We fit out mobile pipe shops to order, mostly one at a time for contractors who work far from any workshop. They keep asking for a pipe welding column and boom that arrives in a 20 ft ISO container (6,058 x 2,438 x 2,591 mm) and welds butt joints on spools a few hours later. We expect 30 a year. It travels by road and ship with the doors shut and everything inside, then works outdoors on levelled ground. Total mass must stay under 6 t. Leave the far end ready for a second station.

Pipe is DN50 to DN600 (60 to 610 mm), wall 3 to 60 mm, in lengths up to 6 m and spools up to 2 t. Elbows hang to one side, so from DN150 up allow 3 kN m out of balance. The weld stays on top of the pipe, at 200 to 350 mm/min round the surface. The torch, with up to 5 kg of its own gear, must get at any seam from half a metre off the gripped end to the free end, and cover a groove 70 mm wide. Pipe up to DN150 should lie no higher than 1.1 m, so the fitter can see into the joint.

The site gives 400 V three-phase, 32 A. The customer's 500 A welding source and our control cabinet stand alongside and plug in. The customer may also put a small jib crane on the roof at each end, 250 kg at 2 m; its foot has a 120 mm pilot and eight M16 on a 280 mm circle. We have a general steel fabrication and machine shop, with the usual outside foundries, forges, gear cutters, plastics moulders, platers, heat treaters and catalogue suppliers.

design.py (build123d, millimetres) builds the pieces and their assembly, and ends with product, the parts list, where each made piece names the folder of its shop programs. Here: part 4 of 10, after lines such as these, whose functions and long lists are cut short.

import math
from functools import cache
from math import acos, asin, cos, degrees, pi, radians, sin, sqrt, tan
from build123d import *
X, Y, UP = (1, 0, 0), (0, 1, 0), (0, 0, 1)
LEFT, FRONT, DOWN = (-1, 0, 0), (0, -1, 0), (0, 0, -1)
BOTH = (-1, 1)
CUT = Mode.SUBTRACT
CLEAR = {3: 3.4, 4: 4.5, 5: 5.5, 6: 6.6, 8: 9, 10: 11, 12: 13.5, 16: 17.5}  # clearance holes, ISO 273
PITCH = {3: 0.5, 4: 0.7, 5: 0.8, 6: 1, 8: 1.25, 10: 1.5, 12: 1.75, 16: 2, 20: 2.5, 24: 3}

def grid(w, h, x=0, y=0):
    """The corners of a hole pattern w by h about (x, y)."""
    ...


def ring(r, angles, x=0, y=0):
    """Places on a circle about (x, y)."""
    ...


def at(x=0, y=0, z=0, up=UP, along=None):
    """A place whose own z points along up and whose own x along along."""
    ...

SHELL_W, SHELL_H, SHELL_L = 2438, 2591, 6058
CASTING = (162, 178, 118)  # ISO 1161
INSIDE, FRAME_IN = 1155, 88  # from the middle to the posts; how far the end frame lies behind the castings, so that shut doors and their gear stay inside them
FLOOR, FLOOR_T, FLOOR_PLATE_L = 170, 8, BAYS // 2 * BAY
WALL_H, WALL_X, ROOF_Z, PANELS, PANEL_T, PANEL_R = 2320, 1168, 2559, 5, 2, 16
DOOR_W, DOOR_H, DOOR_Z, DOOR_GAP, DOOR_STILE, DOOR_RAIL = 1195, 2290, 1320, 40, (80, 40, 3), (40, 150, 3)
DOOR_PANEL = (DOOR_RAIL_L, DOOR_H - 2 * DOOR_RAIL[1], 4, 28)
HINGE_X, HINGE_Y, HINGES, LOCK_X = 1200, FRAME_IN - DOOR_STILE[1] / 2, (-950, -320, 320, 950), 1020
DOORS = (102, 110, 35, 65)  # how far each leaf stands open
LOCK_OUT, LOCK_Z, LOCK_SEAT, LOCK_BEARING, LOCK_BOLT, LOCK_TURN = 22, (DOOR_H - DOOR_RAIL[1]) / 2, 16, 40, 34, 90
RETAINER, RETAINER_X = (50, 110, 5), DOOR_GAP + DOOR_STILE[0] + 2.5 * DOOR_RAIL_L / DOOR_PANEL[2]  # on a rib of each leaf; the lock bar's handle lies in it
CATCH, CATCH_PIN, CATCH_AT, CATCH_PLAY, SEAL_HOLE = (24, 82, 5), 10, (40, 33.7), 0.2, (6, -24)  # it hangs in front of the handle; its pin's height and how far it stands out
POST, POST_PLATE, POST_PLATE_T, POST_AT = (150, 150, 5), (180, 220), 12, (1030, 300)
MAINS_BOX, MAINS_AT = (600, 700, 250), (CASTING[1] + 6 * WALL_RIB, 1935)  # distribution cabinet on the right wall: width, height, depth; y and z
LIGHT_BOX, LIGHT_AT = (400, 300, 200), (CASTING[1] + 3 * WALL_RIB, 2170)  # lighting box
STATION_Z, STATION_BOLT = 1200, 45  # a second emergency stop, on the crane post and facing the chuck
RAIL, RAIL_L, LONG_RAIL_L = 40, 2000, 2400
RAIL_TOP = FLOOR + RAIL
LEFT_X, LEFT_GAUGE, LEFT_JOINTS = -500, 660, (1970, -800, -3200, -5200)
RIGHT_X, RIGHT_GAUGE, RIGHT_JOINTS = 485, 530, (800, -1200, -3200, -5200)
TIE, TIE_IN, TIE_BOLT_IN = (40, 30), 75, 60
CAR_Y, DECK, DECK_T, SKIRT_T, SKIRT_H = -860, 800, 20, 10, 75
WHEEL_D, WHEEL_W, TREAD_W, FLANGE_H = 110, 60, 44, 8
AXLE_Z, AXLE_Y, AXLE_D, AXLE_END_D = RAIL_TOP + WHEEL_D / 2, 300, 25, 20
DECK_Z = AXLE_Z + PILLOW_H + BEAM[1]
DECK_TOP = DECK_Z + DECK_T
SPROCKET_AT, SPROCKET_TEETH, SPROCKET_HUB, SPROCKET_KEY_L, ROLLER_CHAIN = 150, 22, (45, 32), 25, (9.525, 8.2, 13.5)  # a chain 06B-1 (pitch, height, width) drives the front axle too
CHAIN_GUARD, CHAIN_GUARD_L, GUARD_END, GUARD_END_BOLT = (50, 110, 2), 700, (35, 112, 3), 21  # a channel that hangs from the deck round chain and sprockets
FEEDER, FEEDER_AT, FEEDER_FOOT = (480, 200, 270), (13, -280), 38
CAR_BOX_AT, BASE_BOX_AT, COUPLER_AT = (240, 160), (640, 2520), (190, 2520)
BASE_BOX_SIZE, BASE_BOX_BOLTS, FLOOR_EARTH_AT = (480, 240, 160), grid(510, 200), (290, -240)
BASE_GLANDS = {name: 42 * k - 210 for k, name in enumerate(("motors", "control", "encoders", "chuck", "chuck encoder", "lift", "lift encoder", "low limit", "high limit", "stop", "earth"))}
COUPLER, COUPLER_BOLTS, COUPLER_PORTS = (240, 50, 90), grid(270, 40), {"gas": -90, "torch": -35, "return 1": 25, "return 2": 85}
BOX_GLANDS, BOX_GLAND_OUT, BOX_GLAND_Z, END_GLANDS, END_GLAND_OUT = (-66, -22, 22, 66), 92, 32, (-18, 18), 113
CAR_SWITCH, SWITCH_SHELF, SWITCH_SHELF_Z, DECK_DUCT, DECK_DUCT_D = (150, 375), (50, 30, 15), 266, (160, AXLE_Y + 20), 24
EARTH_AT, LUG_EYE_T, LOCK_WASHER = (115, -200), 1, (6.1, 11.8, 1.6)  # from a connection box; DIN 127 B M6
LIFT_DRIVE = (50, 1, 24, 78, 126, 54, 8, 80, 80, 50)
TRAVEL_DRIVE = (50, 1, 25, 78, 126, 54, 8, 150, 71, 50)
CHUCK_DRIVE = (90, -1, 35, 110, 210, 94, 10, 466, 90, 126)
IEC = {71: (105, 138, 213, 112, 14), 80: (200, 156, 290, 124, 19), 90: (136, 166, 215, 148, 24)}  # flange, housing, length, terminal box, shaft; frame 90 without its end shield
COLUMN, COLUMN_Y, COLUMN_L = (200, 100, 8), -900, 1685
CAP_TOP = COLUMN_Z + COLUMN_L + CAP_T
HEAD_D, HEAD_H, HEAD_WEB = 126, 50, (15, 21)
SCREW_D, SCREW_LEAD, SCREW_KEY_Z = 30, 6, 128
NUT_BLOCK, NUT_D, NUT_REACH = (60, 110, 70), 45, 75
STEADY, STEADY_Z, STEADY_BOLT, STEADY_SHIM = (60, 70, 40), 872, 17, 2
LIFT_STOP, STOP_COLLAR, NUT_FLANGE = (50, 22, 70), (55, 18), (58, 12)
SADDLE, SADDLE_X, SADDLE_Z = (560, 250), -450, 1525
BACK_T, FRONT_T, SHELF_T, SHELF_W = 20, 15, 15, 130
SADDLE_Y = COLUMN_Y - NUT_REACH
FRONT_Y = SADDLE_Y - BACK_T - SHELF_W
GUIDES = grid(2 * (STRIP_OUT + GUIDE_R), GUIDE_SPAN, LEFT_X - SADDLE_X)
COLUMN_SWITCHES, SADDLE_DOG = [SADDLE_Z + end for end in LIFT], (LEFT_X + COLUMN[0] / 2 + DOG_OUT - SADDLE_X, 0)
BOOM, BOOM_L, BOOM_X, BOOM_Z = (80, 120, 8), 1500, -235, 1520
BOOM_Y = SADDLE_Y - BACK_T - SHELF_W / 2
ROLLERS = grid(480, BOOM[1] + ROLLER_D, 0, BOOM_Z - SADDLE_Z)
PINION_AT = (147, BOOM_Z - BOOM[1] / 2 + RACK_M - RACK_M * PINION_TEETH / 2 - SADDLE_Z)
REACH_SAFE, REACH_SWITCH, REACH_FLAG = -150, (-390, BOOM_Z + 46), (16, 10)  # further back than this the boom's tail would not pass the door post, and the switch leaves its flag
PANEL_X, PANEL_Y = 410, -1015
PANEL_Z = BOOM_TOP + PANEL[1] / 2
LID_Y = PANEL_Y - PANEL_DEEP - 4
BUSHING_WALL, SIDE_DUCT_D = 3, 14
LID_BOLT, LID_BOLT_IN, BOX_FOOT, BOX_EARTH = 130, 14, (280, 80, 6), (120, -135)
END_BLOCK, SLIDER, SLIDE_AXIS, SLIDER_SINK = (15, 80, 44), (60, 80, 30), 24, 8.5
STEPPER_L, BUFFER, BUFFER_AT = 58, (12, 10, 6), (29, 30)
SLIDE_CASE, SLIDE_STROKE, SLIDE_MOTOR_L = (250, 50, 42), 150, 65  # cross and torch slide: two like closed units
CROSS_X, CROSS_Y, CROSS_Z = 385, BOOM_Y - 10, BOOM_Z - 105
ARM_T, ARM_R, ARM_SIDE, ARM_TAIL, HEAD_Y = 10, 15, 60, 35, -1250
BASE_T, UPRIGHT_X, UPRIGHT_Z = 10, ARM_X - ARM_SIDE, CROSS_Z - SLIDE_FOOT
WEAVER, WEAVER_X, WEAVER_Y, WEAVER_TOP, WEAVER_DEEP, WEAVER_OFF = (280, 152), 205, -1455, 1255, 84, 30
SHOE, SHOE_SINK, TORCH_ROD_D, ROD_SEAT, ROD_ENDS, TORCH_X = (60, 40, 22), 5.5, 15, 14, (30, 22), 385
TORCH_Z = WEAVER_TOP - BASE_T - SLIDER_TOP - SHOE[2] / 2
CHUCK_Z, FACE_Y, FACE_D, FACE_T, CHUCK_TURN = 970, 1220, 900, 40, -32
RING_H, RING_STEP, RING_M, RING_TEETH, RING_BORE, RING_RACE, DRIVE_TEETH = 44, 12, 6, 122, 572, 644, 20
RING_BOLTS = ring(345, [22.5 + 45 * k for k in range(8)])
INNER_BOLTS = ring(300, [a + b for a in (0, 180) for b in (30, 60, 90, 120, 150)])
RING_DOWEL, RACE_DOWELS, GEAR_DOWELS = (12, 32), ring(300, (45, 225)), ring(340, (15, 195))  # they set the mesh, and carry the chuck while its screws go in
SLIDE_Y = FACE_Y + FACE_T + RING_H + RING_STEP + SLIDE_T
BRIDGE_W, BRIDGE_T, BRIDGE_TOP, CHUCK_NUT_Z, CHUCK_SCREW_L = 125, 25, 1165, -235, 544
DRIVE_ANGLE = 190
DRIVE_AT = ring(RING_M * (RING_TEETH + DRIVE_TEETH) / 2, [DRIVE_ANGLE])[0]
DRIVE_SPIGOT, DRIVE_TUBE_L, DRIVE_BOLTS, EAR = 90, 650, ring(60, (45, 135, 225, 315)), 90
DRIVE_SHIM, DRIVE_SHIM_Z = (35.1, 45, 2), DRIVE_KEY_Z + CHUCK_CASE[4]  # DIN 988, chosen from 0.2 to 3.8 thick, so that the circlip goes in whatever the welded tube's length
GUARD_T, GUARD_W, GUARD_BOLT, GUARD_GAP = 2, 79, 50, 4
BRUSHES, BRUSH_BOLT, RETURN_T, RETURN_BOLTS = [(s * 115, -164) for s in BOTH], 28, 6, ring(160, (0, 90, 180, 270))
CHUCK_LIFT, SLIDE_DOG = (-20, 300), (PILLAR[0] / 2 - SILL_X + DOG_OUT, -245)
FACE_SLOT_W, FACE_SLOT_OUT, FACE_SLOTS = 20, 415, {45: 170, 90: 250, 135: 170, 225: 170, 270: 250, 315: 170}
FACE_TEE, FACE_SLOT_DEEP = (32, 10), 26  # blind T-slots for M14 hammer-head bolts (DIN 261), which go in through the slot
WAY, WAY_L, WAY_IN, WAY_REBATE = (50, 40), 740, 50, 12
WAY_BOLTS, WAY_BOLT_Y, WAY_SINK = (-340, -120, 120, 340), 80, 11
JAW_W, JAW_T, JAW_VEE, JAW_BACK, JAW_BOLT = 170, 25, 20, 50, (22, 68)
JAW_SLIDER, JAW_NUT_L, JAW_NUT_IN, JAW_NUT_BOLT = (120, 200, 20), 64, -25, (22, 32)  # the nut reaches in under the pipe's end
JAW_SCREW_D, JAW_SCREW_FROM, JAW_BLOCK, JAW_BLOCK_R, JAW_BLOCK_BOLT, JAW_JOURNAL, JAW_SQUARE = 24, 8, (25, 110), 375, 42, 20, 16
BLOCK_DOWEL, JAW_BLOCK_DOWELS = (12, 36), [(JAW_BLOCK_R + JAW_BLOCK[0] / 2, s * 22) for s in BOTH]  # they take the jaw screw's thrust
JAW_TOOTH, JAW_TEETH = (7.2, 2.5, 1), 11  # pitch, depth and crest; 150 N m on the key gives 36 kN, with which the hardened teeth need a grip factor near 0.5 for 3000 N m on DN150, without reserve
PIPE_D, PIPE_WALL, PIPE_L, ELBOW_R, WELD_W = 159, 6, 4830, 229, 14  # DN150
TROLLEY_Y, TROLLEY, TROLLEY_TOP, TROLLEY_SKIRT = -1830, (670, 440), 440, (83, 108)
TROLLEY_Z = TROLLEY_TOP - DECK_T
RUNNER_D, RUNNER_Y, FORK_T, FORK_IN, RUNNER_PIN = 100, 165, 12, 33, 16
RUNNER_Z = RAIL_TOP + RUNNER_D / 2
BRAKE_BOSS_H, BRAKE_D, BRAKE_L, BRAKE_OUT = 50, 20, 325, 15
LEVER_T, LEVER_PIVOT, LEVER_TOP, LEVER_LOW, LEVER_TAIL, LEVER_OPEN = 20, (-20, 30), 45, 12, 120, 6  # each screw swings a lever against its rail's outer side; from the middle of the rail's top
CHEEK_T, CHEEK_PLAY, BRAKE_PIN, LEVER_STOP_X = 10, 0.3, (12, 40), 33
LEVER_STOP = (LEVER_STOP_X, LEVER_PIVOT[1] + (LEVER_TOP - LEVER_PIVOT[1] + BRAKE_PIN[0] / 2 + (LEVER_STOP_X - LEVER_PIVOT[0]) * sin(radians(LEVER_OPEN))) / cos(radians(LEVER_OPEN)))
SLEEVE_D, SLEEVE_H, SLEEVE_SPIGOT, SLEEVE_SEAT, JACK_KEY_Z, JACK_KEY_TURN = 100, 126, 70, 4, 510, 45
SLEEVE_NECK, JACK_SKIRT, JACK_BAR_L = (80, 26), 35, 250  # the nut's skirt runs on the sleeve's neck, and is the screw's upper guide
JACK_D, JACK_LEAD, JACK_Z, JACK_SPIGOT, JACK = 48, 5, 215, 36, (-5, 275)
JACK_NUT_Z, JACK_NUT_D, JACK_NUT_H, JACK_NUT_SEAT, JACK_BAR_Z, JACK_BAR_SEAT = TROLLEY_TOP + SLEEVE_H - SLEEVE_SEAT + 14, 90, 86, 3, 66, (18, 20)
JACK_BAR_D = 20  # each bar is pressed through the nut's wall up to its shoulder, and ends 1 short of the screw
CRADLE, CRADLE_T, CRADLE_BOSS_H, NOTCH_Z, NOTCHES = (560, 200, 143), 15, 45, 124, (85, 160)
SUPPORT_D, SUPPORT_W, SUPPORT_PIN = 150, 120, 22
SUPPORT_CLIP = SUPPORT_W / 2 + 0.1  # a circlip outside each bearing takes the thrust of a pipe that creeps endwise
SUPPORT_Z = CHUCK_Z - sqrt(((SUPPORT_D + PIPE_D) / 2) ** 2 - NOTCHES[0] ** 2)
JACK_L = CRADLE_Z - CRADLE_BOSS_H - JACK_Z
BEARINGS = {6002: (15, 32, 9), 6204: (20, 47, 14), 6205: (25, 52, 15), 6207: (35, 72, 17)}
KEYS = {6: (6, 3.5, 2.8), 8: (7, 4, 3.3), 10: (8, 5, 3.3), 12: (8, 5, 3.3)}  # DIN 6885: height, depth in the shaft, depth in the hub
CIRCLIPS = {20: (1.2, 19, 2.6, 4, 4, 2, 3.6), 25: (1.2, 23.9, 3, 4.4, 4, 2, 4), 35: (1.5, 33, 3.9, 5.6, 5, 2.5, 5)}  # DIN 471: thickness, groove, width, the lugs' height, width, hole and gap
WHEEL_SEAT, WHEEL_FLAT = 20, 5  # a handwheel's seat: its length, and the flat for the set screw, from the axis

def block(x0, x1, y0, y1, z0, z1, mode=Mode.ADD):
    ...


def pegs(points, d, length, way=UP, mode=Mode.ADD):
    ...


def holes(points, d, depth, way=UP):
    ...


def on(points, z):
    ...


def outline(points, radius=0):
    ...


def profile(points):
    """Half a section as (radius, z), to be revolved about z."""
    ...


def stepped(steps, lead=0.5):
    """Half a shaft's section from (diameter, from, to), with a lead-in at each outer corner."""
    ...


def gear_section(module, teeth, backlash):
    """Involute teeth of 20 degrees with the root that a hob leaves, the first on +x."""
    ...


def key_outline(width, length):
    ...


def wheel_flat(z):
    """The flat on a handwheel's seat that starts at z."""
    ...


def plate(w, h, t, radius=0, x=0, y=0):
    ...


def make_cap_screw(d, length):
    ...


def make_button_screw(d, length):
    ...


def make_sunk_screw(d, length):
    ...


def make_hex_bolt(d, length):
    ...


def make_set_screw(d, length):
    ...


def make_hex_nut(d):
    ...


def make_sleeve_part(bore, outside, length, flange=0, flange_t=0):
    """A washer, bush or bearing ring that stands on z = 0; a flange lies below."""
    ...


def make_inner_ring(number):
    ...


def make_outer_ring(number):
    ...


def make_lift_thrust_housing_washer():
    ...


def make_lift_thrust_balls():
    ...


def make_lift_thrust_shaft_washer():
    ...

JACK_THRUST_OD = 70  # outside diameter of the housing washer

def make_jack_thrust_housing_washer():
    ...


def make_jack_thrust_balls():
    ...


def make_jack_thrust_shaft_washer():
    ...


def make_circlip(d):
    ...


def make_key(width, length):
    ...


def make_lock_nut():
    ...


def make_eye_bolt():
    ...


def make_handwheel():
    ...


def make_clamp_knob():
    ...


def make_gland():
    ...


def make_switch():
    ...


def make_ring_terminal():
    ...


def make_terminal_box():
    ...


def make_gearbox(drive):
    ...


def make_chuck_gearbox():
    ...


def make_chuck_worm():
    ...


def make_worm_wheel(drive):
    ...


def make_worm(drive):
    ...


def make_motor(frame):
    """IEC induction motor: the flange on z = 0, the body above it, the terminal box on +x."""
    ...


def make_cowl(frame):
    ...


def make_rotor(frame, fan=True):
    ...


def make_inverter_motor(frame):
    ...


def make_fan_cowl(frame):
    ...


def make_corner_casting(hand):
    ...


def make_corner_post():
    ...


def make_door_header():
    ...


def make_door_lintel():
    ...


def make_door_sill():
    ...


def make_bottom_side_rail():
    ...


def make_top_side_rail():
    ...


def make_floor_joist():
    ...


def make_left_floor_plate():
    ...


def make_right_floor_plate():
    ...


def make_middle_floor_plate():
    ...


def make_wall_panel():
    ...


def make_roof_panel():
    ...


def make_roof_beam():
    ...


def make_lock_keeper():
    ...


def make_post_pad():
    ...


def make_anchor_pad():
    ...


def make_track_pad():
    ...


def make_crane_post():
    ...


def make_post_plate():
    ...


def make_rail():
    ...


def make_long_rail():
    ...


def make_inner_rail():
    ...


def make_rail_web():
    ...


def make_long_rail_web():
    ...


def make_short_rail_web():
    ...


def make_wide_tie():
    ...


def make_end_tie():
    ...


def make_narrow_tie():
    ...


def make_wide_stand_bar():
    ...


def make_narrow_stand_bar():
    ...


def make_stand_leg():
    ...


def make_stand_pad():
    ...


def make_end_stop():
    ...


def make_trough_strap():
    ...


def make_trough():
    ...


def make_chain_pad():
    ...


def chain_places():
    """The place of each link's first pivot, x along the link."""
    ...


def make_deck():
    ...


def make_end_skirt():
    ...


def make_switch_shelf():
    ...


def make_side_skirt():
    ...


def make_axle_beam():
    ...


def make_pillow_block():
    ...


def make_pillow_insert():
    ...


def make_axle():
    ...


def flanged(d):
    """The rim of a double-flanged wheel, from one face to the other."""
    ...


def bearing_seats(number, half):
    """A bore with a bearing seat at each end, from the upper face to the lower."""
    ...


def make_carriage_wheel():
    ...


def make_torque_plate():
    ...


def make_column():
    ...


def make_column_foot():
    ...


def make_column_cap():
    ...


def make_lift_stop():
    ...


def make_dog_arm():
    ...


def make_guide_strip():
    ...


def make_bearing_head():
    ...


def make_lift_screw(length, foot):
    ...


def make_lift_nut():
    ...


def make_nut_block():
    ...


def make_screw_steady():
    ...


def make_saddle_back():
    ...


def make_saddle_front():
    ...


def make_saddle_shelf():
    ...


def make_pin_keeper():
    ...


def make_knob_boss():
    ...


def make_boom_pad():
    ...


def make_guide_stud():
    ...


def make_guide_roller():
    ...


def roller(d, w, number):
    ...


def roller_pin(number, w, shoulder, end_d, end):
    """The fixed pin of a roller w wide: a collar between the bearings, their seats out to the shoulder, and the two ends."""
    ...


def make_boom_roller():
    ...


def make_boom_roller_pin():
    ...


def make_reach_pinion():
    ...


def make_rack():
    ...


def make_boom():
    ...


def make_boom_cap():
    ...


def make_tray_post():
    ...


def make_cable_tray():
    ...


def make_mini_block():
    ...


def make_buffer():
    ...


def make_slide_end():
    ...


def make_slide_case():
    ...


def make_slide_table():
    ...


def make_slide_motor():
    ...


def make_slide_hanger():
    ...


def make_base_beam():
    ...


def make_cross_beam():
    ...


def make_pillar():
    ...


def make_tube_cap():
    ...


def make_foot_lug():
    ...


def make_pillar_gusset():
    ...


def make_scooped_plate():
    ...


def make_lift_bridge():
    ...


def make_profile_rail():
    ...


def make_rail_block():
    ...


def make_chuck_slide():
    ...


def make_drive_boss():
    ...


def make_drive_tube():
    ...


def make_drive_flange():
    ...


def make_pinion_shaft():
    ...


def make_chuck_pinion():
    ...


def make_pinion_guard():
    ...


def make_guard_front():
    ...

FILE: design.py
@cache
def make_ring_gear():
    race = RING_RACE / 2
    with BuildPart() as gear:
        extrude(gear_section(RING_M, RING_TEETH, 0.3), amount=RING_H, dir=DOWN)
        revolve(profile([(0, 0), (race, 0), (race, -20), (race + 8, -28), (race, -36), (race, -RING_H), (0, -RING_H)]), Axis.Z, mode=CUT)
        with Locations(*[at(x, y, -RING_H, DOWN) for x, y in RING_BOLTS]):
            CounterBoreHole(CLEAR[12] / 2, 10, 13)
        holes(on(GEAR_DOWELS, 0), RING_DOWEL[0] + 0.05, 18, DOWN)
    return gear.part


@cache
def make_ring_race():
    race, low = RING_RACE / 2 - 0.1, -RING_H - RING_STEP
    with BuildPart() as inner:
        revolve(profile([(RING_BORE / 2, -RING_STEP), (race, -RING_STEP), (race, -20), (race + 8, -28), (race, -36), (race, low), (RING_BORE / 2, low)]), Axis.Z)
        holes(on(INNER_BOLTS, low), 12, 26)
        holes(on(RACE_DOWELS, low), RING_DOWEL[0] + 0.05, 18)
    return inner.part


def make_return_ring():
    with BuildPart() as part:
        pegs([(0, 0, 0)], 460, RETURN_T)
        holes([(0, 0, 0)], 290, RETURN_T)
        holes(on(RETURN_BOLTS, 0), CLEAR[8], RETURN_T)
    return part.part


@cache
def make_brush_holder():
    with BuildPart() as holder:
        plate(48, 72, 38, 4)
        block(-16.1, 16.1, -20.1, 20.1, 12, 38, CUT)
        holes([(0, s * BRUSH_BOLT, 0) for s in BOTH], 6, 16)
    return holder.part


@cache
def make_brush():
    with BuildPart() as brush:
        block(-16, 16, -20, 20, 12, RING_H + RING_STEP - RETURN_T)
    return brush.part


def face_slots():
    """The two ends of each T-slot's middle line."""
    return [ring(r + FACE_SLOT_W / 2, [a]) + ring(FACE_SLOT_OUT - FACE_SLOT_W / 2, [a]) for a, r in FACE_SLOTS.items()]


def make_faceplate():
    floor = FACE_T - FACE_SLOT_DEEP
    with BuildPart() as face:
        pegs([(0, 0, 0)], FACE_D, FACE_T)
        for wide, high in ((FACE_SLOT_W, FACE_SLOT_DEEP), FACE_TEE):
            with BuildSketch(Plane.XY.offset(floor)):
                for a, b in face_slots():
                    SlotCenterPoint((Vector(a) + Vector(b)) / 2, b, wide)
            extrude(amount=high, mode=CUT)
        holes(on(RING_BOLTS, 0), 12, 28)
        holes(on(GEAR_DOWELS, 0), RING_DOWEL[0], 20)
        holes(on(RETURN_BOLTS, 0), 8, 20)
        holes([(x, s * WAY_BOLT_Y, 0) for x in WAY_BOLTS for s in BOTH], 10, FACE_T)
        holes(on(grid(2 * JAW_BLOCK_R + JAW_BLOCK[0], 2 * JAW_BLOCK_BOLT), 0), 10, FACE_T)
        holes([(s * x, y, 0) for x, y in JAW_BLOCK_DOWELS for s in BOTH], BLOCK_DOWEL[0], FACE_T)
    return face.part


def make_jaw_way():
    with BuildPart() as way:
        block(-WAY_L / 2, WAY_L / 2, WAY_IN, WAY_IN + WAY[0], 0, WAY[1])
        block(-WAY_L / 2, WAY_L / 2, WAY_IN, WAY_IN + WAY_REBATE, 0, WAY_REBATE, CUT)
        with Locations(*[(x, WAY_BOLT_Y, WAY[1]) for x in WAY_BOLTS]):
            CounterBoreHole(CLEAR[10] / 2, 9, WAY_SINK)
    return way.part


def make_jaw_nut():
    with BuildPart() as nut:
        block(0, JAW_NUT_L, 0.1 - WAY_IN, WAY_IN - 0.1, 0.1, WAY[1] + 0.1)
        block(0, JAW_NUT_L, 1 - WAY_IN - WAY_REBATE, WAY_IN + WAY_REBATE - 1, 0.1, WAY_REBATE - 0.1)
        holes([(0, 0, WAY[1] / 2)], JAW_SCREW_D, JAW_NUT_L, X)
        holes([(JAW_NUT_BOLT[0] - JAW_NUT_IN, s * JAW_NUT_BOLT[1], 0) for s in BOTH], 16, WAY[1] + 1)
    return nut.part


def make_jaw_slider():
    l, w, t = JAW_SLIDER
    with BuildPart() as slider:
        plate(l, w, t, 12, l / 2)
        holes([(JAW_BOLT[0], s * JAW_BOLT[1], 0) for s in BOTH], 16, t)
        with Locations(*[(JAW_NUT_BOLT[0], s * JAW_NUT_BOLT[1], t) for s in BOTH]):
            CounterSinkHole(CLEAR[16] / 2, 1.12 * 16, counter_sink_angle=90)
    return slider.part


def make_jaw():
    tip, (pitch, deep, crest) = -JAW_W / 2 * tan(radians(JAW_VEE)), JAW_TOOTH
    flank = lambda along, into, s: (into * cos(radians(JAW_VEE)) - along * sin(radians(JAW_VEE)), s * (along * cos(radians(JAW_VEE)) + into * sin(radians(JAW_VEE))))
    with BuildPart() as jaw:
        extrude(outline([(0, 0), (tip, -JAW_W / 2), (JAW_BACK - 12, -JAW_W / 2), (JAW_BACK, -45), (JAW_BACK, 45), (JAW_BACK - 12, JAW_W / 2), (tip, JAW_W / 2)], 5), amount=JAW_T, dir=UP)
        for s in BOTH:
            for k in range(1, JAW_TEETH):  # the gaps between the teeth
                middle = (k + 0.5) * pitch
                gap = [(middle - pitch + crest, -deep), (middle, deep), (middle + pitch - crest, -deep)]
                extrude(outline([flank(*p, s) for p in gap], 0.8), amount=JAW_T, dir=UP, mode=CUT)
        holes([(JAW_BOLT[0], s * JAW_BOLT[1], 0) for s in BOTH], CLEAR[16], JAW_T)
    return jaw.part


def make_jaw_screw():
    out, d = JAW_BLOCK_R + JAW_BLOCK[0] + 0.1, JAW_JOURNAL - 0.06
    with BuildPart() as screw:
        revolve(stepped([(JAW_SCREW_D, JAW_SCREW_FROM, JAW_BLOCK_R - 14), (19.5, JAW_BLOCK_R - 14, JAW_BLOCK_R - 8), (32, JAW_BLOCK_R - 8, JAW_BLOCK_R), (d, JAW_BLOCK_R, out), (19, out, out + 1.3), (d, out + 1.3, out + 23)]), Axis.Z)
        with BuildSketch(Plane.XY.offset(out + 7)):  # square for the chuck key
            Rectangle(30, 30)
            Rectangle(JAW_SQUARE, JAW_SQUARE, mode=CUT)
        extrude(amount=16, mode=CUT)
    return screw.part


def make_jaw_block():
    t, w = JAW_BLOCK
    with BuildPart() as part:
        block(0, t, -w / 2, w / 2, 0, WAY[1])
        holes([(0, 0, WAY[1] / 2)], JAW_JOURNAL, t, X)
        with Locations(*[(t / 2, s * JAW_BLOCK_BOLT, WAY[1]) for s in BOTH]):
            CounterBoreHole(CLEAR[10] / 2, 9, WAY_SINK)
        holes([(t / 2, y, 0) for _, y in JAW_BLOCK_DOWELS], BLOCK_DOWEL[0], WAY[1])
    return part.part


@cache
def make_pipe_spool():
    with BuildPart() as pipe:
        pegs([(0, 0, 0)], PIPE_D, PIPE_L)
        pegs([(0, 0, PIPE_L - WELD_W)], PIPE_D + 4, WELD_W)  # weld cap
        holes([(0, 0, 0)], PIPE_D - 2 * PIPE_WALL, PIPE_L)
        with BuildSketch(Plane.XY.offset(PIPE_L)):  # elbow
            Circle(PIPE_D / 2)
            Circle(PIPE_D / 2 - PIPE_WALL, mode=CUT)
        revolve(axis=Axis((0, -ELBOW_R, PIPE_L), X), revolution_arc=45)
    return pipe.part


# Trolley

def make_trolley_deck():
    with BuildPart() as deck:
        plate(*TROLLEY, DECK_T)
        holes([(0, 0, 0)], SLEEVE_SPIGOT + 0.6, DECK_T)
        holes([(s * (RIGHT_GAUGE / 2 + BRAKE_OUT), 0, 0) for s in BOTH], BRAKE_D + 4, DECK_T)
    return deck.part


def make_trolley_end():
    (low, lower), half = TROLLEY_SKIRT, TROLLEY[0] / 2
    edge = [(175, -low), (175, -lower), (half, -lower), (half, 0)]
    with BuildPart() as skirt:
        extrude(outline(edge + [(-x, y) for x, y in edge[::-1]]), amount=SKIRT_T, dir=UP)
    return skirt.part


def make_trolley_side():
    with BuildPart() as skirt:
        plate(TROLLEY[1] - 2 * SKIRT_T, TROLLEY_SKIRT[1], SKIRT_T, y=-TROLLEY_SKIRT[1] / 2)
    return skirt.part


def make_wheel_fork():
    pin, half = RUNNER_Z - TROLLEY_Z, TROLLEY[1] / 2 - SKIRT_T
    edge = [(RUNNER_Y - 75, -90), (RUNNER_Y - 30, pin - 20), (RUNNER_Y + 30, pin - 20), (half, -110), (half, 0)]
    with BuildPart() as fork:
        with BuildSketch():
            add(outline(edge + [(-x, y) for x, y in edge[::-1]]))
            with Locations(*[(s * RUNNER_Y, pin - 15.2) for s in BOTH]):
                SlotCenterToCenter(30, RUNNER_PIN + 0.4, rotation=90, mode=CUT)
        extrude(amount=FORK_T)
    return fork.part


def make_trolley_wheel():
    with BuildPart() as wheel:
        revolve(profile(flanged(RUNNER_D) + bearing_seats(6204, WHEEL_W / 2)), Axis.Z)
    return wheel.part


def make_wheel_pin():
    return roller_pin(6204, WHEEL_W, FORK_IN, RUNNER_PIN, FORK_IN + FORK_T + 18)


def make_brake_boss():
    with BuildPart() as boss:
        revolve(profile([(BRAKE_D / 2, 0), (35, 0), (35, 10), (19, BRAKE_BOSS_H), (BRAKE_D / 2, BRAKE_BOSS_H)]), Axis.Z)
    return boss.part


def make_brake_screw():
    with BuildPart() as screw:
        revolve(stepped([(16, LEVER_TOP, 200), (BRAKE_D, 200, BRAKE_L - 20), (16, BRAKE_L - 20, BRAKE_L), (11.98, BRAKE_L, BRAKE_L + WHEEL_SEAT)], 1), Axis.Z)
        wheel_flat(BRAKE_L)
    return screw.part


def make_brake_lever():
    jaw, back = RAIL / 2, RAIL / 2 + 22
    edge = [(-LEVER_TAIL, LEVER_LOW), (jaw + 4, LEVER_LOW), (jaw + 4, 2), (jaw, -2), (jaw, -16), (back - 6, -16), (back, 10), (back, LEVER_TOP), (-LEVER_TAIL, LEVER_TOP)]
    with BuildPart() as lever:  # its tail outweighs the jaw, and opens it as the screw is backed off
        extrude(outline(edge, 2), amount=LEVER_T, dir=UP)
        holes([(*LEVER_PIVOT, 0)], BRAKE_PIN[0] + 0.2, LEVER_T)
    return lever.part


def make_brake_cheek():
    edge = [(-38, 14), (48, 14), (48, 75), (FORK_IN, 110), (FORK_IN, 180), (-FORK_IN, 180), (-FORK_IN, 110), (-38, 75)]
    with BuildPart() as cheek:
        extrude(outline(edge), amount=CHEEK_T, dir=UP)
        holes(on([LEVER_PIVOT, LEVER_STOP], 0), BRAKE_PIN[0], CHEEK_T)
    return cheek.part


def make_jack_sleeve():
    r, bore, seat = SLEEVE_D / 2, JACK_D / 2 + 0.05, JACK_THRUST_OD / 2 + 0.1
    neck, shoulder = SLEEVE_NECK[0] / 2 - 0.05, SLEEVE_H - SLEEVE_NECK[1]
    with BuildPart() as sleeve:
        revolve(profile([(bore, 2 - DECK_T), (SLEEVE_SPIGOT / 2 - 1, 2 - DECK_T), (SLEEVE_SPIGOT / 2, 3 - DECK_T), (SLEEVE_SPIGOT / 2, 0), (r, 0), (r, shoulder - 2), (r - 2, shoulder), (neck, shoulder), (neck, SLEEVE_H - 1), (neck - 1, SLEEVE_H), (seat, SLEEVE_H), (seat, SLEEVE_H - SLEEVE_SEAT), (bore + 0.5, SLEEVE_H - SLEEVE_SEAT), (bore, SLEEVE_H - SLEEVE_SEAT - 0.5)]), Axis.Z)
        holes([(r, 0, JACK_KEY_Z - TROLLEY_TOP)], 10, r, LEFT)
    return sleeve.part


def make_sleeve_gusset():
    with BuildPart() as gusset:
        extrude(outline([(10, 0), (90, 0), (90, 16), (12, 96), (0, 96), (0, 10)]), amount=12, dir=UP)
    return gusset.part


def make_jack_screw():
    low, high = (JACK_KEY_Z - JACK_Z - k for k in JACK[::-1])
    with BuildPart() as screw:
        revolve(stepped([(JACK_D, 0, JACK_L), (JACK_SPIGOT - 0.05, JACK_L, JACK_L + CRADLE_BOSS_H - 1)], 1), Axis.Z)
        extrude(Plane((JACK_D / 2 - 6, 0, (low + high) / 2), x_dir=UP, z_dir=X) * key_outline(10.2, high - low + 10.2), amount=8, mode=CUT)
        holes([(0, 0, JACK_L + CRADLE_BOSS_H - 1)], 16, 36, DOWN)
    return screw.part


def make_jack_nut():
    r, h, seat, neck = JACK_NUT_D / 2, JACK_NUT_H, JACK_THRUST_OD / 2, SLEEVE_NECK[0] / 2
    with BuildPart() as nut:
        revolve(profile([(JACK_D / 2, 0), (seat, 0), (seat, -JACK_NUT_SEAT), (neck, -JACK_NUT_SEAT), (neck, 0.5 - JACK_SKIRT), (neck + 0.5, -JACK_SKIRT), (r - 1, -JACK_SKIRT), (r, 1 - JACK_SKIRT), (r, 40), (r - 4, 40), (r - 4, 46), (r, 46), (r, h - 2), (r - 2, h), (JACK_D / 2, h)]), Axis.Z)
        for s in BOTH:
            holes([(s * r, 0, JACK_BAR_Z)], JACK_BAR_SEAT[0], r, (-s, 0, 0))
    return nut.part


def make_jack_bar():
    with BuildPart() as bar:
        revolve(stepped([(JACK_BAR_SEAT[0] + 0.05, -JACK_BAR_SEAT[1], 0), (JACK_BAR_D, 0, JACK_BAR_L)]), Axis.Z)
    return bar.part


def make_cradle_boss():
    with BuildPart() as boss:
        revolve(profile([(JACK_SPIGOT / 2 + 1, 0), (55, 0), (80, 30), (80, CRADLE_BOSS_H), (JACK_SPIGOT / 2, CRADLE_BOSS_H), (JACK_SPIGOT / 2, 1)]), Axis.Z)
    return boss.part


def make_cradle_floor():
    with BuildPart() as floor:
        plate(CRADLE[0], CRADLE[1] - 2 * CRADLE_T, CRADLE_T)
        holes([(0, 0, 0)], CLEAR[16], CRADLE_T)
    return floor.part


def make_cradle_side():
    with BuildPart() as side:
        with BuildSketch():
            Rectangle(CRADLE[0], CRADLE[2], align=(Align.CENTER, Align.MIN))
            with Locations(*[(s * x, NOTCH_Z + 20.2) for x in NOTCHES for s in BOTH]):
                SlotCenterToCenter(40, SUPPORT_PIN + 0.4, rotation=90, mode=CUT)
        extrude(amount=CRADLE_T)
    return side.part


def make_cradle_end():
    with BuildPart() as end:
        plate(CRADLE[1] - 2 * CRADLE_T, CRADLE[2] - CRADLE_T, CRADLE_T, y=(CRADLE[2] - CRADLE_T) / 2)
    return end.part


def make_pipe_roller():
    return roller(SUPPORT_D, SUPPORT_W, 6205)


def make_pipe_roller_pin():
    groove = CIRCLIPS[25][1] / 2
    with BuildPart() as pin:
        add(roller_pin(6205, SUPPORT_W, CRADLE[1] / 2 - CRADLE_T - 0.3, SUPPORT_PIN, CRADLE[1] / 2 + 14))
        for z in (SUPPORT_CLIP, -SUPPORT_CLIP - 1.3):
            revolve(profile([(groove, z), (13, z), (13, z + 1.3), (groove, z + 1.3)]), Axis.Z, mode=CUT)
    return pin.part


# Where the groups stand
ENDS = [at(), at(0, SHELL_L, 0, UP, LEFT)]
CORNERS = [end * at(s * (SHELL_W - CASTING[0]) / 2) for end in ENDS for s in BOTH]
HINGE_LINES = [end * at(s * HINGE_X, HINGE_Y, DOOR_Z, (0, 0, -s), (-s, 0, 0)) for end in ENDS for s in BOTH]
LEAVES = [line * Rot(0, 0, -angle) for line, angle in zip(HINGE_LINES, DOORS)]

LOCKS = [leaf * at(LOCK_X, -DOOR_RAIL[0] / 2 - LOCK_OUT) for leaf in LEAVES]
RETAINERS = [leaf * at(RETAINER_X, -(DOOR_PANEL[3] + PANEL_T) / 2, 0, FRONT, along) for leaf, along in zip(LEAVES, (X, LEFT) * 2)]
CATCHES = [p * at(0, *CATCH_AT) for p in RETAINERS]
MAINS, LIGHTING = (at(INSIDE, y, z, LEFT, FRONT) for y, z in (MAINS_AT, LIGHT_AT))
WALL_BOXES = [(MAINS, MAINS_BOX), (LIGHTING, LIGHT_BOX)]
CHAIN = chain_places()
CAR = at(LEFT_X, CAR_Y)
REAR_AXLE, FRONT_AXLE = (at(LEFT_X, CAR_Y + s * AXLE_Y, AXLE_Z, LEFT, FRONT) for s in (1, -1))
GUARD_ENDS = [at(LEFT_X - SPROCKET_AT, CAR_Y + s * CHAIN_GUARD_L / 2, DECK_Z, DOWN, (-s, 0, 0)) for s in BOTH]
BASE_BOX, WELD_BOX, CAR_BOX = at(*BASE_BOX_AT, FLOOR), at(*COUPLER_AT, FLOOR), CAR * at(*CAR_BOX_AT, DECK_TOP)
STATION = at(POST_AT[0], POST_AT[1] + POST[1] / 2, STATION_Z, Y, DOWN)
FEEDER_PLACE = CAR * at(*FEEDER_AT, DECK_TOP)
COLUMN_HEAD, CHUCK_HEAD = at(LEFT_X, COLUMN_Y, CAP_TOP), at(RIGHT_X, SLIDE_Y + NUT_REACH, BRIDGE_TOP)
COLUMN_NUT, CHUCK_NUT = at(LEFT_X, COLUMN_Y, SADDLE_Z - NUT_BLOCK[2] / 2), at(RIGHT_X, SLIDE_Y + NUT_REACH, CHUCK_Z + CHUCK_NUT_Z - NUT_BLOCK[2] / 2)
ON_HEAD = at(0, 0, HEAD_H + LIFT_DRIVE[3])
BACK, FACING = at(SADDLE_X, SADDLE_Y, SADDLE_Z, FRONT), at(SADDLE_X, FRONT_Y, SADDLE_Z, FRONT)
PINION = BACK * at(*PINION_AT, BACK_T)
BOOM_SWITCH = at(REACH_SWITCH[0], BOOM_Y + BOOM[0] / 2, REACH_SWITCH[1], Y)
BOX, LID_FACE = at(PANEL_X, PANEL_Y, PANEL_Z, FRONT), at(PANEL_X, LID_Y, PANEL_Z, FRONT)
CROSS = at(CROSS_X, CROSS_Y, CROSS_Z, FRONT)
UPRIGHT = at(UPRIGHT_X, HEAD_Y, UPRIGHT_Z, LEFT, UP)
WEAVE = at(WEAVER_X, WEAVER_Y, WEAVER_TOP - BASE_T, DOWN, Y)
TORCH = at(TORCH_X, WEAVER_Y, TORCH_Z)
SLIDE_MOTORS = [p * at(SLIDE_CASE[0] / 2, 0, SLIDE_CASE[2] / 2, X, along) for p, along in ((CROSS, Y), (UPRIGHT, UP))]  # their sockets to the rear
SLIDE = at(RIGHT_X, SLIDE_Y, CHUCK_Z, FRONT)
DRIVE = at(RIGHT_X + DRIVE_AT[0], SLIDE_Y, CHUCK_Z + DRIVE_AT[1], Y, X)
RING = at(RIGHT_X, FACE_Y + FACE_T, CHUCK_Z, FRONT)
CHUCK = RING * Rot(0, 0, CHUCK_TURN)
MESH = (DRIVE_ANGLE - CHUCK_TURN) * RING_TEETH / 360 % 1  # how far the line of centres is past the ring's tooth
DRIVE_SHAFT = DRIVE * Rot(0, 0, 180 - DRIVE_ANGLE - (MESH + 0.5) * 360 / DRIVE_TEETH)
JAW_1, JAW_2 = (CHUCK * Rot(0, 0, a) * at(0, 0, FACE_T) for a in (0, 180))
TRUCK = at(RIGHT_X, TROLLEY_Y)
RUNNERS = [TRUCK * at(x, y, RUNNER_Z, X) for x, y in grid(RIGHT_GAUGE, 2 * RUNNER_Y)]
BRAKES = [TRUCK * at(s * (RIGHT_GAUGE / 2 + BRAKE_OUT), 0, RAIL_TOP) for s in BOTH]
CALIPERS = [TRUCK * at(s * RIGHT_GAUGE / 2, 0, RAIL_TOP, (0, -s, 0), (s, 0, 0)) for s in BOTH]
SUPPORTS = [TRUCK * at(s * NOTCHES[0], 0, SUPPORT_Z, FRONT) for s in BOTH]
BOOM_ROLLERS = [BACK * at(x, y, BACK_T + SHELF_W / 2) for x, y in ROLLERS]
GUIDE_ROLLERS = [BACK * at(x, y, 0, DOWN) for x, y in GUIDES]
SADDLE_ARM, SLIDE_ARM = BACK * at(*SADDLE_DOG, 0, DOWN), SLIDE * at(*SLIDE_DOG, 0, DOWN)
CAR_SWITCHES = [CAR * at(CAR_SWITCH[0], s * CAR_SWITCH[1], SWITCH_SHELF_Z, DOWN) for s in BOTH]
TRACK_DOGS = [at(LEFT_X + CAR_SWITCH[0], y) for y in (LEFT_JOINTS[0] - TIE_IN, LEFT_JOINTS[-1] + TIE_IN)]
GUARD = at(RIGHT_X + DRIVE_AT[0] - EAR - GUARD_T, SLIDE_Y, CHUCK_Z + DRIVE_AT[1], X, UP)
FLOOR_EARTH, DECK_EARTH = BASE_BOX * at(*FLOOR_EARTH_AT, 0, UP, Y), CAR_BOX * at(*EARTH_AT, 0, UP, Y)
BOX_STUD, LID_STUD = BOX * at(*BOX_EARTH, 0, UP, LEFT), LID_FACE * at(*BOX_EARTH, 0, DOWN, LEFT)


def motor_place(drive):
    return at(drive[9] * drive[1], drive[7], 0, Y, (drive[1], 0, 0))


def motor_gland(drive):
    _, body, _, box, _ = IEC[drive[8]]
    return motor_place(drive) * at(box - 28, 61, 0.19 * body + 64, Y)


def box_gland(side, k):
    return at(BOX_GLANDS[k], side * BOX_GLAND_OUT, BOX_GLAND_Z, (0, side, 0))


def end_gland(side, k):
    return at(side * END_GLAND_OUT, END_GLANDS[k], BOX_GLAND_Z, (side, 0, 0))


def base_gland(name):
    return BASE_BOX * at(BASE_GLANDS[name], -BASE_BOX_SIZE[1] / 2 - 22, BOX_GLAND_Z, FRONT)


def coupler_port(name):
    return WELD_BOX * at(COUPLER_PORTS[name], -COUPLER[1] / 2 - 22, BOX_GLAND_Z, FRONT)


def stepper_socket(inside):
    return at(inside / 2 + END_BLOCK[0] + STEPPER_L - 6, -26, SLIDE_AXIS, FRONT)


def slide_socket(k):
    return SLIDE_MOTORS[k] * at(0, -SLIDE_CASE[2] / 2 - 8, SLIDE_MOTOR_L - 12, FRONT)


def worm_place(drive):
    return at(drive[0] * drive[1], 0, 0, Y)


def key_place(d, width, z):
    return at(d / 2 - KEYS[width][1], 0, z, X, UP)


def bearing_places(number, w):
    return [at(0, 0, s * (w / 2 - BEARINGS[number][2]), (0, 0, s)) for s in BOTH]


def spot(place, x=0, y=0, z=0):
    """A point of a placed group, in the product's frame."""
    return [round(v, 3) for v in (place * Pos(x, y, z)).position]


def way(place, x=0, y=0, z=1):
    """A direction of a placed group, in the product's frame."""
    return [round(v, 6) for v in (place * Pos(x, y, z)).position - place.position]


def copies(name, first, last=None):
    return [f"{name}-{k}" for k in range(first, (last or first) + 1)]


def tapped(points, d, depth, heading=UP, pitch=None, male=False):
    return [{"male": male, "d": d, "pitch": pitch or PITCH[d], "from": list(p), "to": list(Vector(p) + Vector(heading) * depth)} for p in points]


if __name__ == "__main__":
    corner_casting = make_corner_casting(-1)
    left_corner_casting = make_corner_casting(1)
    door_sill = make_door_sill()
    bottom_side_rail = make_bottom_side_rail()
    floor_joist = make_floor_joist()
    corner_post = make_corner_post()
    left_floor_plate = make_left_floor_plate()
    track_pad = make_track_pad()
    right_floor_plate = make_right_floor_plate()
    post_pad = make_post_pad()
    anchor_pad = make_anchor_pad()
    middle_floor_plate = make_middle_floor_plate()
    wall_panel = make_wall_panel()
    top_side_rail = make_top_side_rail()
    door_header = make_door_header()
    door_lintel = make_door_lintel()
    lock_keeper = make_lock_keeper()
    crane_post = make_crane_post()
    post_plate = make_post_plate()
    roof_beam = make_roof_beam()
    roof_panel = make_roof_panel()
    post_foot_bolt = make_hex_bolt(12, 35)
    post_head_bolt = make_hex_bolt(12, 30)
    base_beam = make_base_beam()
    cross_beam = make_cross_beam()
    tube_cap = make_tube_cap()
    foot_lug = make_foot_lug()
    pillar = make_pillar()
    pillar_gusset = make_pillar_gusset()
    scooped_plate = make_scooped_plate()
    lift_bridge = make_lift_bridge()
    lift_stop = make_lift_stop()
    eye_bolt = make_eye_bolt()
    limit_switch = make_switch()
    switch_screw = make_cap_screw(4, 16)
    profile_rail = make_profile_rail()
    rail_screw = make_cap_screw(6, 20)
    rail_block = make_rail_block()
    chuck_slide = make_chuck_slide()
    drive_boss = make_drive_boss()
    drive_tube = make_drive_tube()
    drive_flange = make_drive_flange()
    bearing_6207_inner_ring = make_inner_ring(6207)
    bearing_6207_outer_ring = make_outer_ring(6207)
    drive_tube_screw = make_cap_screw(10, 40)
    pinion_shaft = make_pinion_shaft()
    key_12x32 = make_key(12, 32)
    chuck_pinion = make_chuck_pinion()
    key_10x100 = make_key(10, 100)
    chuck_gearbox = make_chuck_gearbox()
    chuck_worm_wheel = make_worm_wheel(CHUCK_DRIVE)
    chuck_worm = make_chuck_worm()
    chuck_motor = make_inverter_motor(90)
    chuck_motor_cowl = make_fan_cowl(90)
    chuck_rotor = make_rotor(90, fan=False)
    chuck_drive_screw = make_cap_screw(10, 25)
    pinion_shaft_shim = make_sleeve_part(*DRIVE_SHIM)
    pinion_shaft_circlip = make_circlip(35)
    brush_holder = make_brush_holder()
    brush = make_brush()
    brush_screw = make_cap_screw(6, 35)
    block_screw = make_cap_screw(6, 35)
    dog_arm = make_dog_arm()
    dog_bolt = make_hex_bolt(10, 35)
    dog_nut = make_hex_nut(10)
    dog_arm_screw = make_cap_screw(8, 35)
    nut_block = make_nut_block()
    chuck_lift_nut = make_lift_nut()
    nut_set_screw = make_set_screw(8, 16)
    nut_block_screw = make_cap_screw(12, 45)
    faceplate = make_faceplate()
    return_ring = make_return_ring()
    return_ring_screw = make_cap_screw(8, 20)
    ring_gear = make_ring_gear()
    ring_race = make_ring_race()
    ring_gear_screw = make_cap_screw(12, 50)
    jaw_way = make_jaw_way()
    way_screw = make_cap_screw(10, 45)
    jaw_nut = make_jaw_nut()
    jaw_screw = make_jaw_screw()
    jaw_block = make_jaw_block()
    jaw_block_screw = make_cap_screw(10, 45)
    circlip = make_circlip(20)
    jaw_slider = make_jaw_slider()
    jaw_bolt = make_cap_screw(16, 45)
    slider_bolt = make_sunk_screw(16, 45)
    jaw = make_jaw()
    jaw_washer = make_sleeve_part(17, 30, 3)
    ring_race_screw = make_cap_screw(12, 45)
    pinion_guard = make_pinion_guard()
    guard_front = make_guard_front()
    guard_screw = make_button_screw(6, 12)
    chuck_lift_screw = make_lift_screw(CHUCK_SCREW_L, 0)
    bearing_head = make_bearing_head()
    bearing_6205_inner_ring = make_inner_ring(6205)
    bearing_6205_outer_ring = make_outer_ring(6205)
    lift_thrust_housing_washer = make_lift_thrust_housing_washer()
    lift_thrust_balls = make_lift_thrust_balls()
    lift_thrust_shaft_washer = make_lift_thrust_shaft_washer()
    lock_nut = make_lock_nut()
    key_8x63 = make_key(8, 63)
    lift_gearbox = make_gearbox(LIFT_DRIVE)
    lift_worm_wheel = make_worm_wheel(LIFT_DRIVE)
    lift_worm = make_worm(LIFT_DRIVE)
    lift_motor = make_motor(80)
    lift_motor_cowl = make_cowl(80)
    lift_rotor = make_rotor(80)
    lift_drive_screw = make_cap_screw(8, 70)
    stop_collar = make_sleeve_part(SCREW_D, *STOP_COLLAR)
    anchor_bolt = make_hex_bolt(16, 40)
    terminal_box = make_terminal_box()
    box_screw = make_cap_screw(6, 12)
    earth_terminal = make_ring_terminal()
    earth_lock_washer = make_sleeve_part(*LOCK_WASHER)
    earth_screw = make_cap_screw(6, 10)
    wide_stand_bar = make_wide_stand_bar()
    stand_leg = make_stand_leg()
    stand_pad = make_stand_pad()
    trough_strap = make_trough_strap()
    inner_rail = make_inner_rail()
    end_tie = make_end_tie()
    wide_tie = make_wide_tie()
    long_rail = make_long_rail()
    long_rail_web = make_long_rail_web()
    rail_piece = make_rail()
    rail_web_piece = make_rail_web()
    track_bolt = make_hex_bolt(10, 40)
    track_floor_bolt = make_hex_bolt(10, 50)
    end_stop = make_end_stop()
    stop_bolt = make_hex_bolt(10, 20)
    stop_floor_bolt = make_hex_bolt(10, 35)
    narrow_stand_bar = make_narrow_stand_bar()
    narrow_tie = make_narrow_tie()
    short_rail_web = make_short_rail_web()
    track_dog_bolt = make_hex_bolt(10, 60)
    trough = make_trough()
    chain_pad = make_chain_pad()
    trough_screw = make_button_screw(6, 10)
    trolley_deck = make_trolley_deck()
    wheel_fork = make_wheel_fork()
    trolley_end = make_trolley_end()
    trolley_side = make_trolley_side()
    jack_sleeve = make_jack_sleeve()
    sleeve_gusset = make_sleeve_gusset()
    brake_boss = make_brake_boss()
    trolley_wheel = make_trolley_wheel()
    wheel_pin = make_wheel_pin()
    bearing_6204_inner_ring = make_inner_ring(6204)
    bearing_6204_outer_ring = make_outer_ring(6204)
    wheel_nut = make_hex_nut(16)
    brake_screw = make_brake_screw()
    handwheel = make_handwheel()
    handwheel_set_screw = make_set_screw(6, 8)
    jack_thrust_housing_washer = make_jack_thrust_housing_washer()
    jack_thrust_balls = make_jack_thrust_balls()
    jack_thrust_shaft_washer = make_jack_thrust_shaft_washer()
    jack_nut = make_jack_nut()
    jack_bar = make_jack_bar()
    jack_screw = make_jack_screw()
    jack_key = make_set_screw(10, 40)
    jack_key_nut = make_hex_nut(10)
    cradle_floor = make_cradle_floor()
    cradle_boss = make_cradle_boss()
    cradle_side = make_cradle_side()
    cradle_end = make_cradle_end()
    cradle_screw = make_cap_screw(16, 45)
    pipe_roller = make_pipe_roller()
    pipe_roller_pin = make_pipe_roller_pin()
    pipe_roller_circlip = make_circlip(25)
    deck = make_deck()
    axle_beam = make_axle_beam()
    end_skirt = make_end_skirt()
    side_skirt = make_side_skirt()
    switch_shelf = make_switch_shelf()
    deck_grommet = make_sleeve_part(DECK_DUCT_D - 2 * BUSHING_WALL, DECK_DUCT_D + 0.4, 20, DECK_DUCT_D + 6, 2)
    axle = make_axle()
    travel_gearbox = make_gearbox(TRAVEL_DRIVE)
    travel_worm_wheel = make_worm_wheel(TRAVEL_DRIVE)
    travel_worm = make_worm(TRAVEL_DRIVE)
    travel_motor = make_motor(71)
    travel_motor_cowl = make_cowl(71)
    travel_rotor = make_rotor(71)
    torque_plate = make_torque_plate()
    travel_drive_screw = make_cap_screw(8, 25)
    pillow_block = make_pillow_block()
    pillow_insert = make_pillow_insert()
    grub_screw = make_set_screw(6, 6)
    key_6x40 = make_key(6, 40)
    carriage_wheel = make_carriage_wheel()
    pillow_bolt = make_hex_bolt(12, 35)
    torque_plate_screw = make_cap_screw(8, 35)
    column = make_column()
    column_foot = make_column_foot()
    column_cap = make_column_cap()
    column_bolt = make_hex_bolt(16, 40)
    guide_strip = make_guide_strip()
    strip_screw = make_cap_screw(8, 16)
    screw_steady = make_screw_steady()
    steady_bush = make_sleeve_part(20, 25.04, 30)
    steady_screw = make_cap_screw(12, 25)
    boom_lift_nut = make_lift_nut()
    saddle_back = make_saddle_back()
    guide_stud = make_guide_stud()
    guide_roller = make_guide_roller()
    saddle_shelf = make_saddle_shelf()
    shelf_screw = make_cap_screw(8, 35)
    pinion_bush = make_sleeve_part(16, 20.04, 15, 24, 2)
    saddle_nut_screw = make_cap_screw(12, 40)
    boom_lift_screw = make_lift_screw(CAP_TOP - STEADY_Z - STEADY[2] - 1, 36)
    cable_gland = make_gland()
    boom_roller = make_boom_roller()
    boom_roller_pin = make_boom_roller_pin()
    bearing_6002_inner_ring = make_inner_ring(6002)
    bearing_6002_outer_ring = make_outer_ring(6002)
    boom_pad = make_boom_pad()
    reach_pinion = make_reach_pinion()
    boom = make_boom()
    boom_cap = make_boom_cap()
    tray_post = make_tray_post()
    cable_tray = make_cable_tray()
    rack = make_rack()
    rack_screw = make_button_screw(6, 30)
    saddle_front = make_saddle_front()
    knob_boss = make_knob_boss()
    front_screw = make_cap_screw(8, 30)
    pin_keeper = make_pin_keeper()
    keeper_screw = make_cap_screw(8, 25)
    roller_set_screw = make_set_screw(8, 50)
    roller_lock_nut = make_hex_nut(8)
    clamp_knob = make_clamp_knob()
    slide_hanger = make_slide_hanger()
    slide_case = make_slide_case()
    slide_table = make_slide_table()
    slide_motor = make_slide_motor()
    slide_foot_screw = make_cap_screw(5, 16)
    mini_rail_screw = make_cap_screw(3, 12)
    mini_block = make_mini_block()
    slide_end = make_slide_end()
    buffer = make_buffer()
    stepper_screw = make_cap_screw(3, 20)
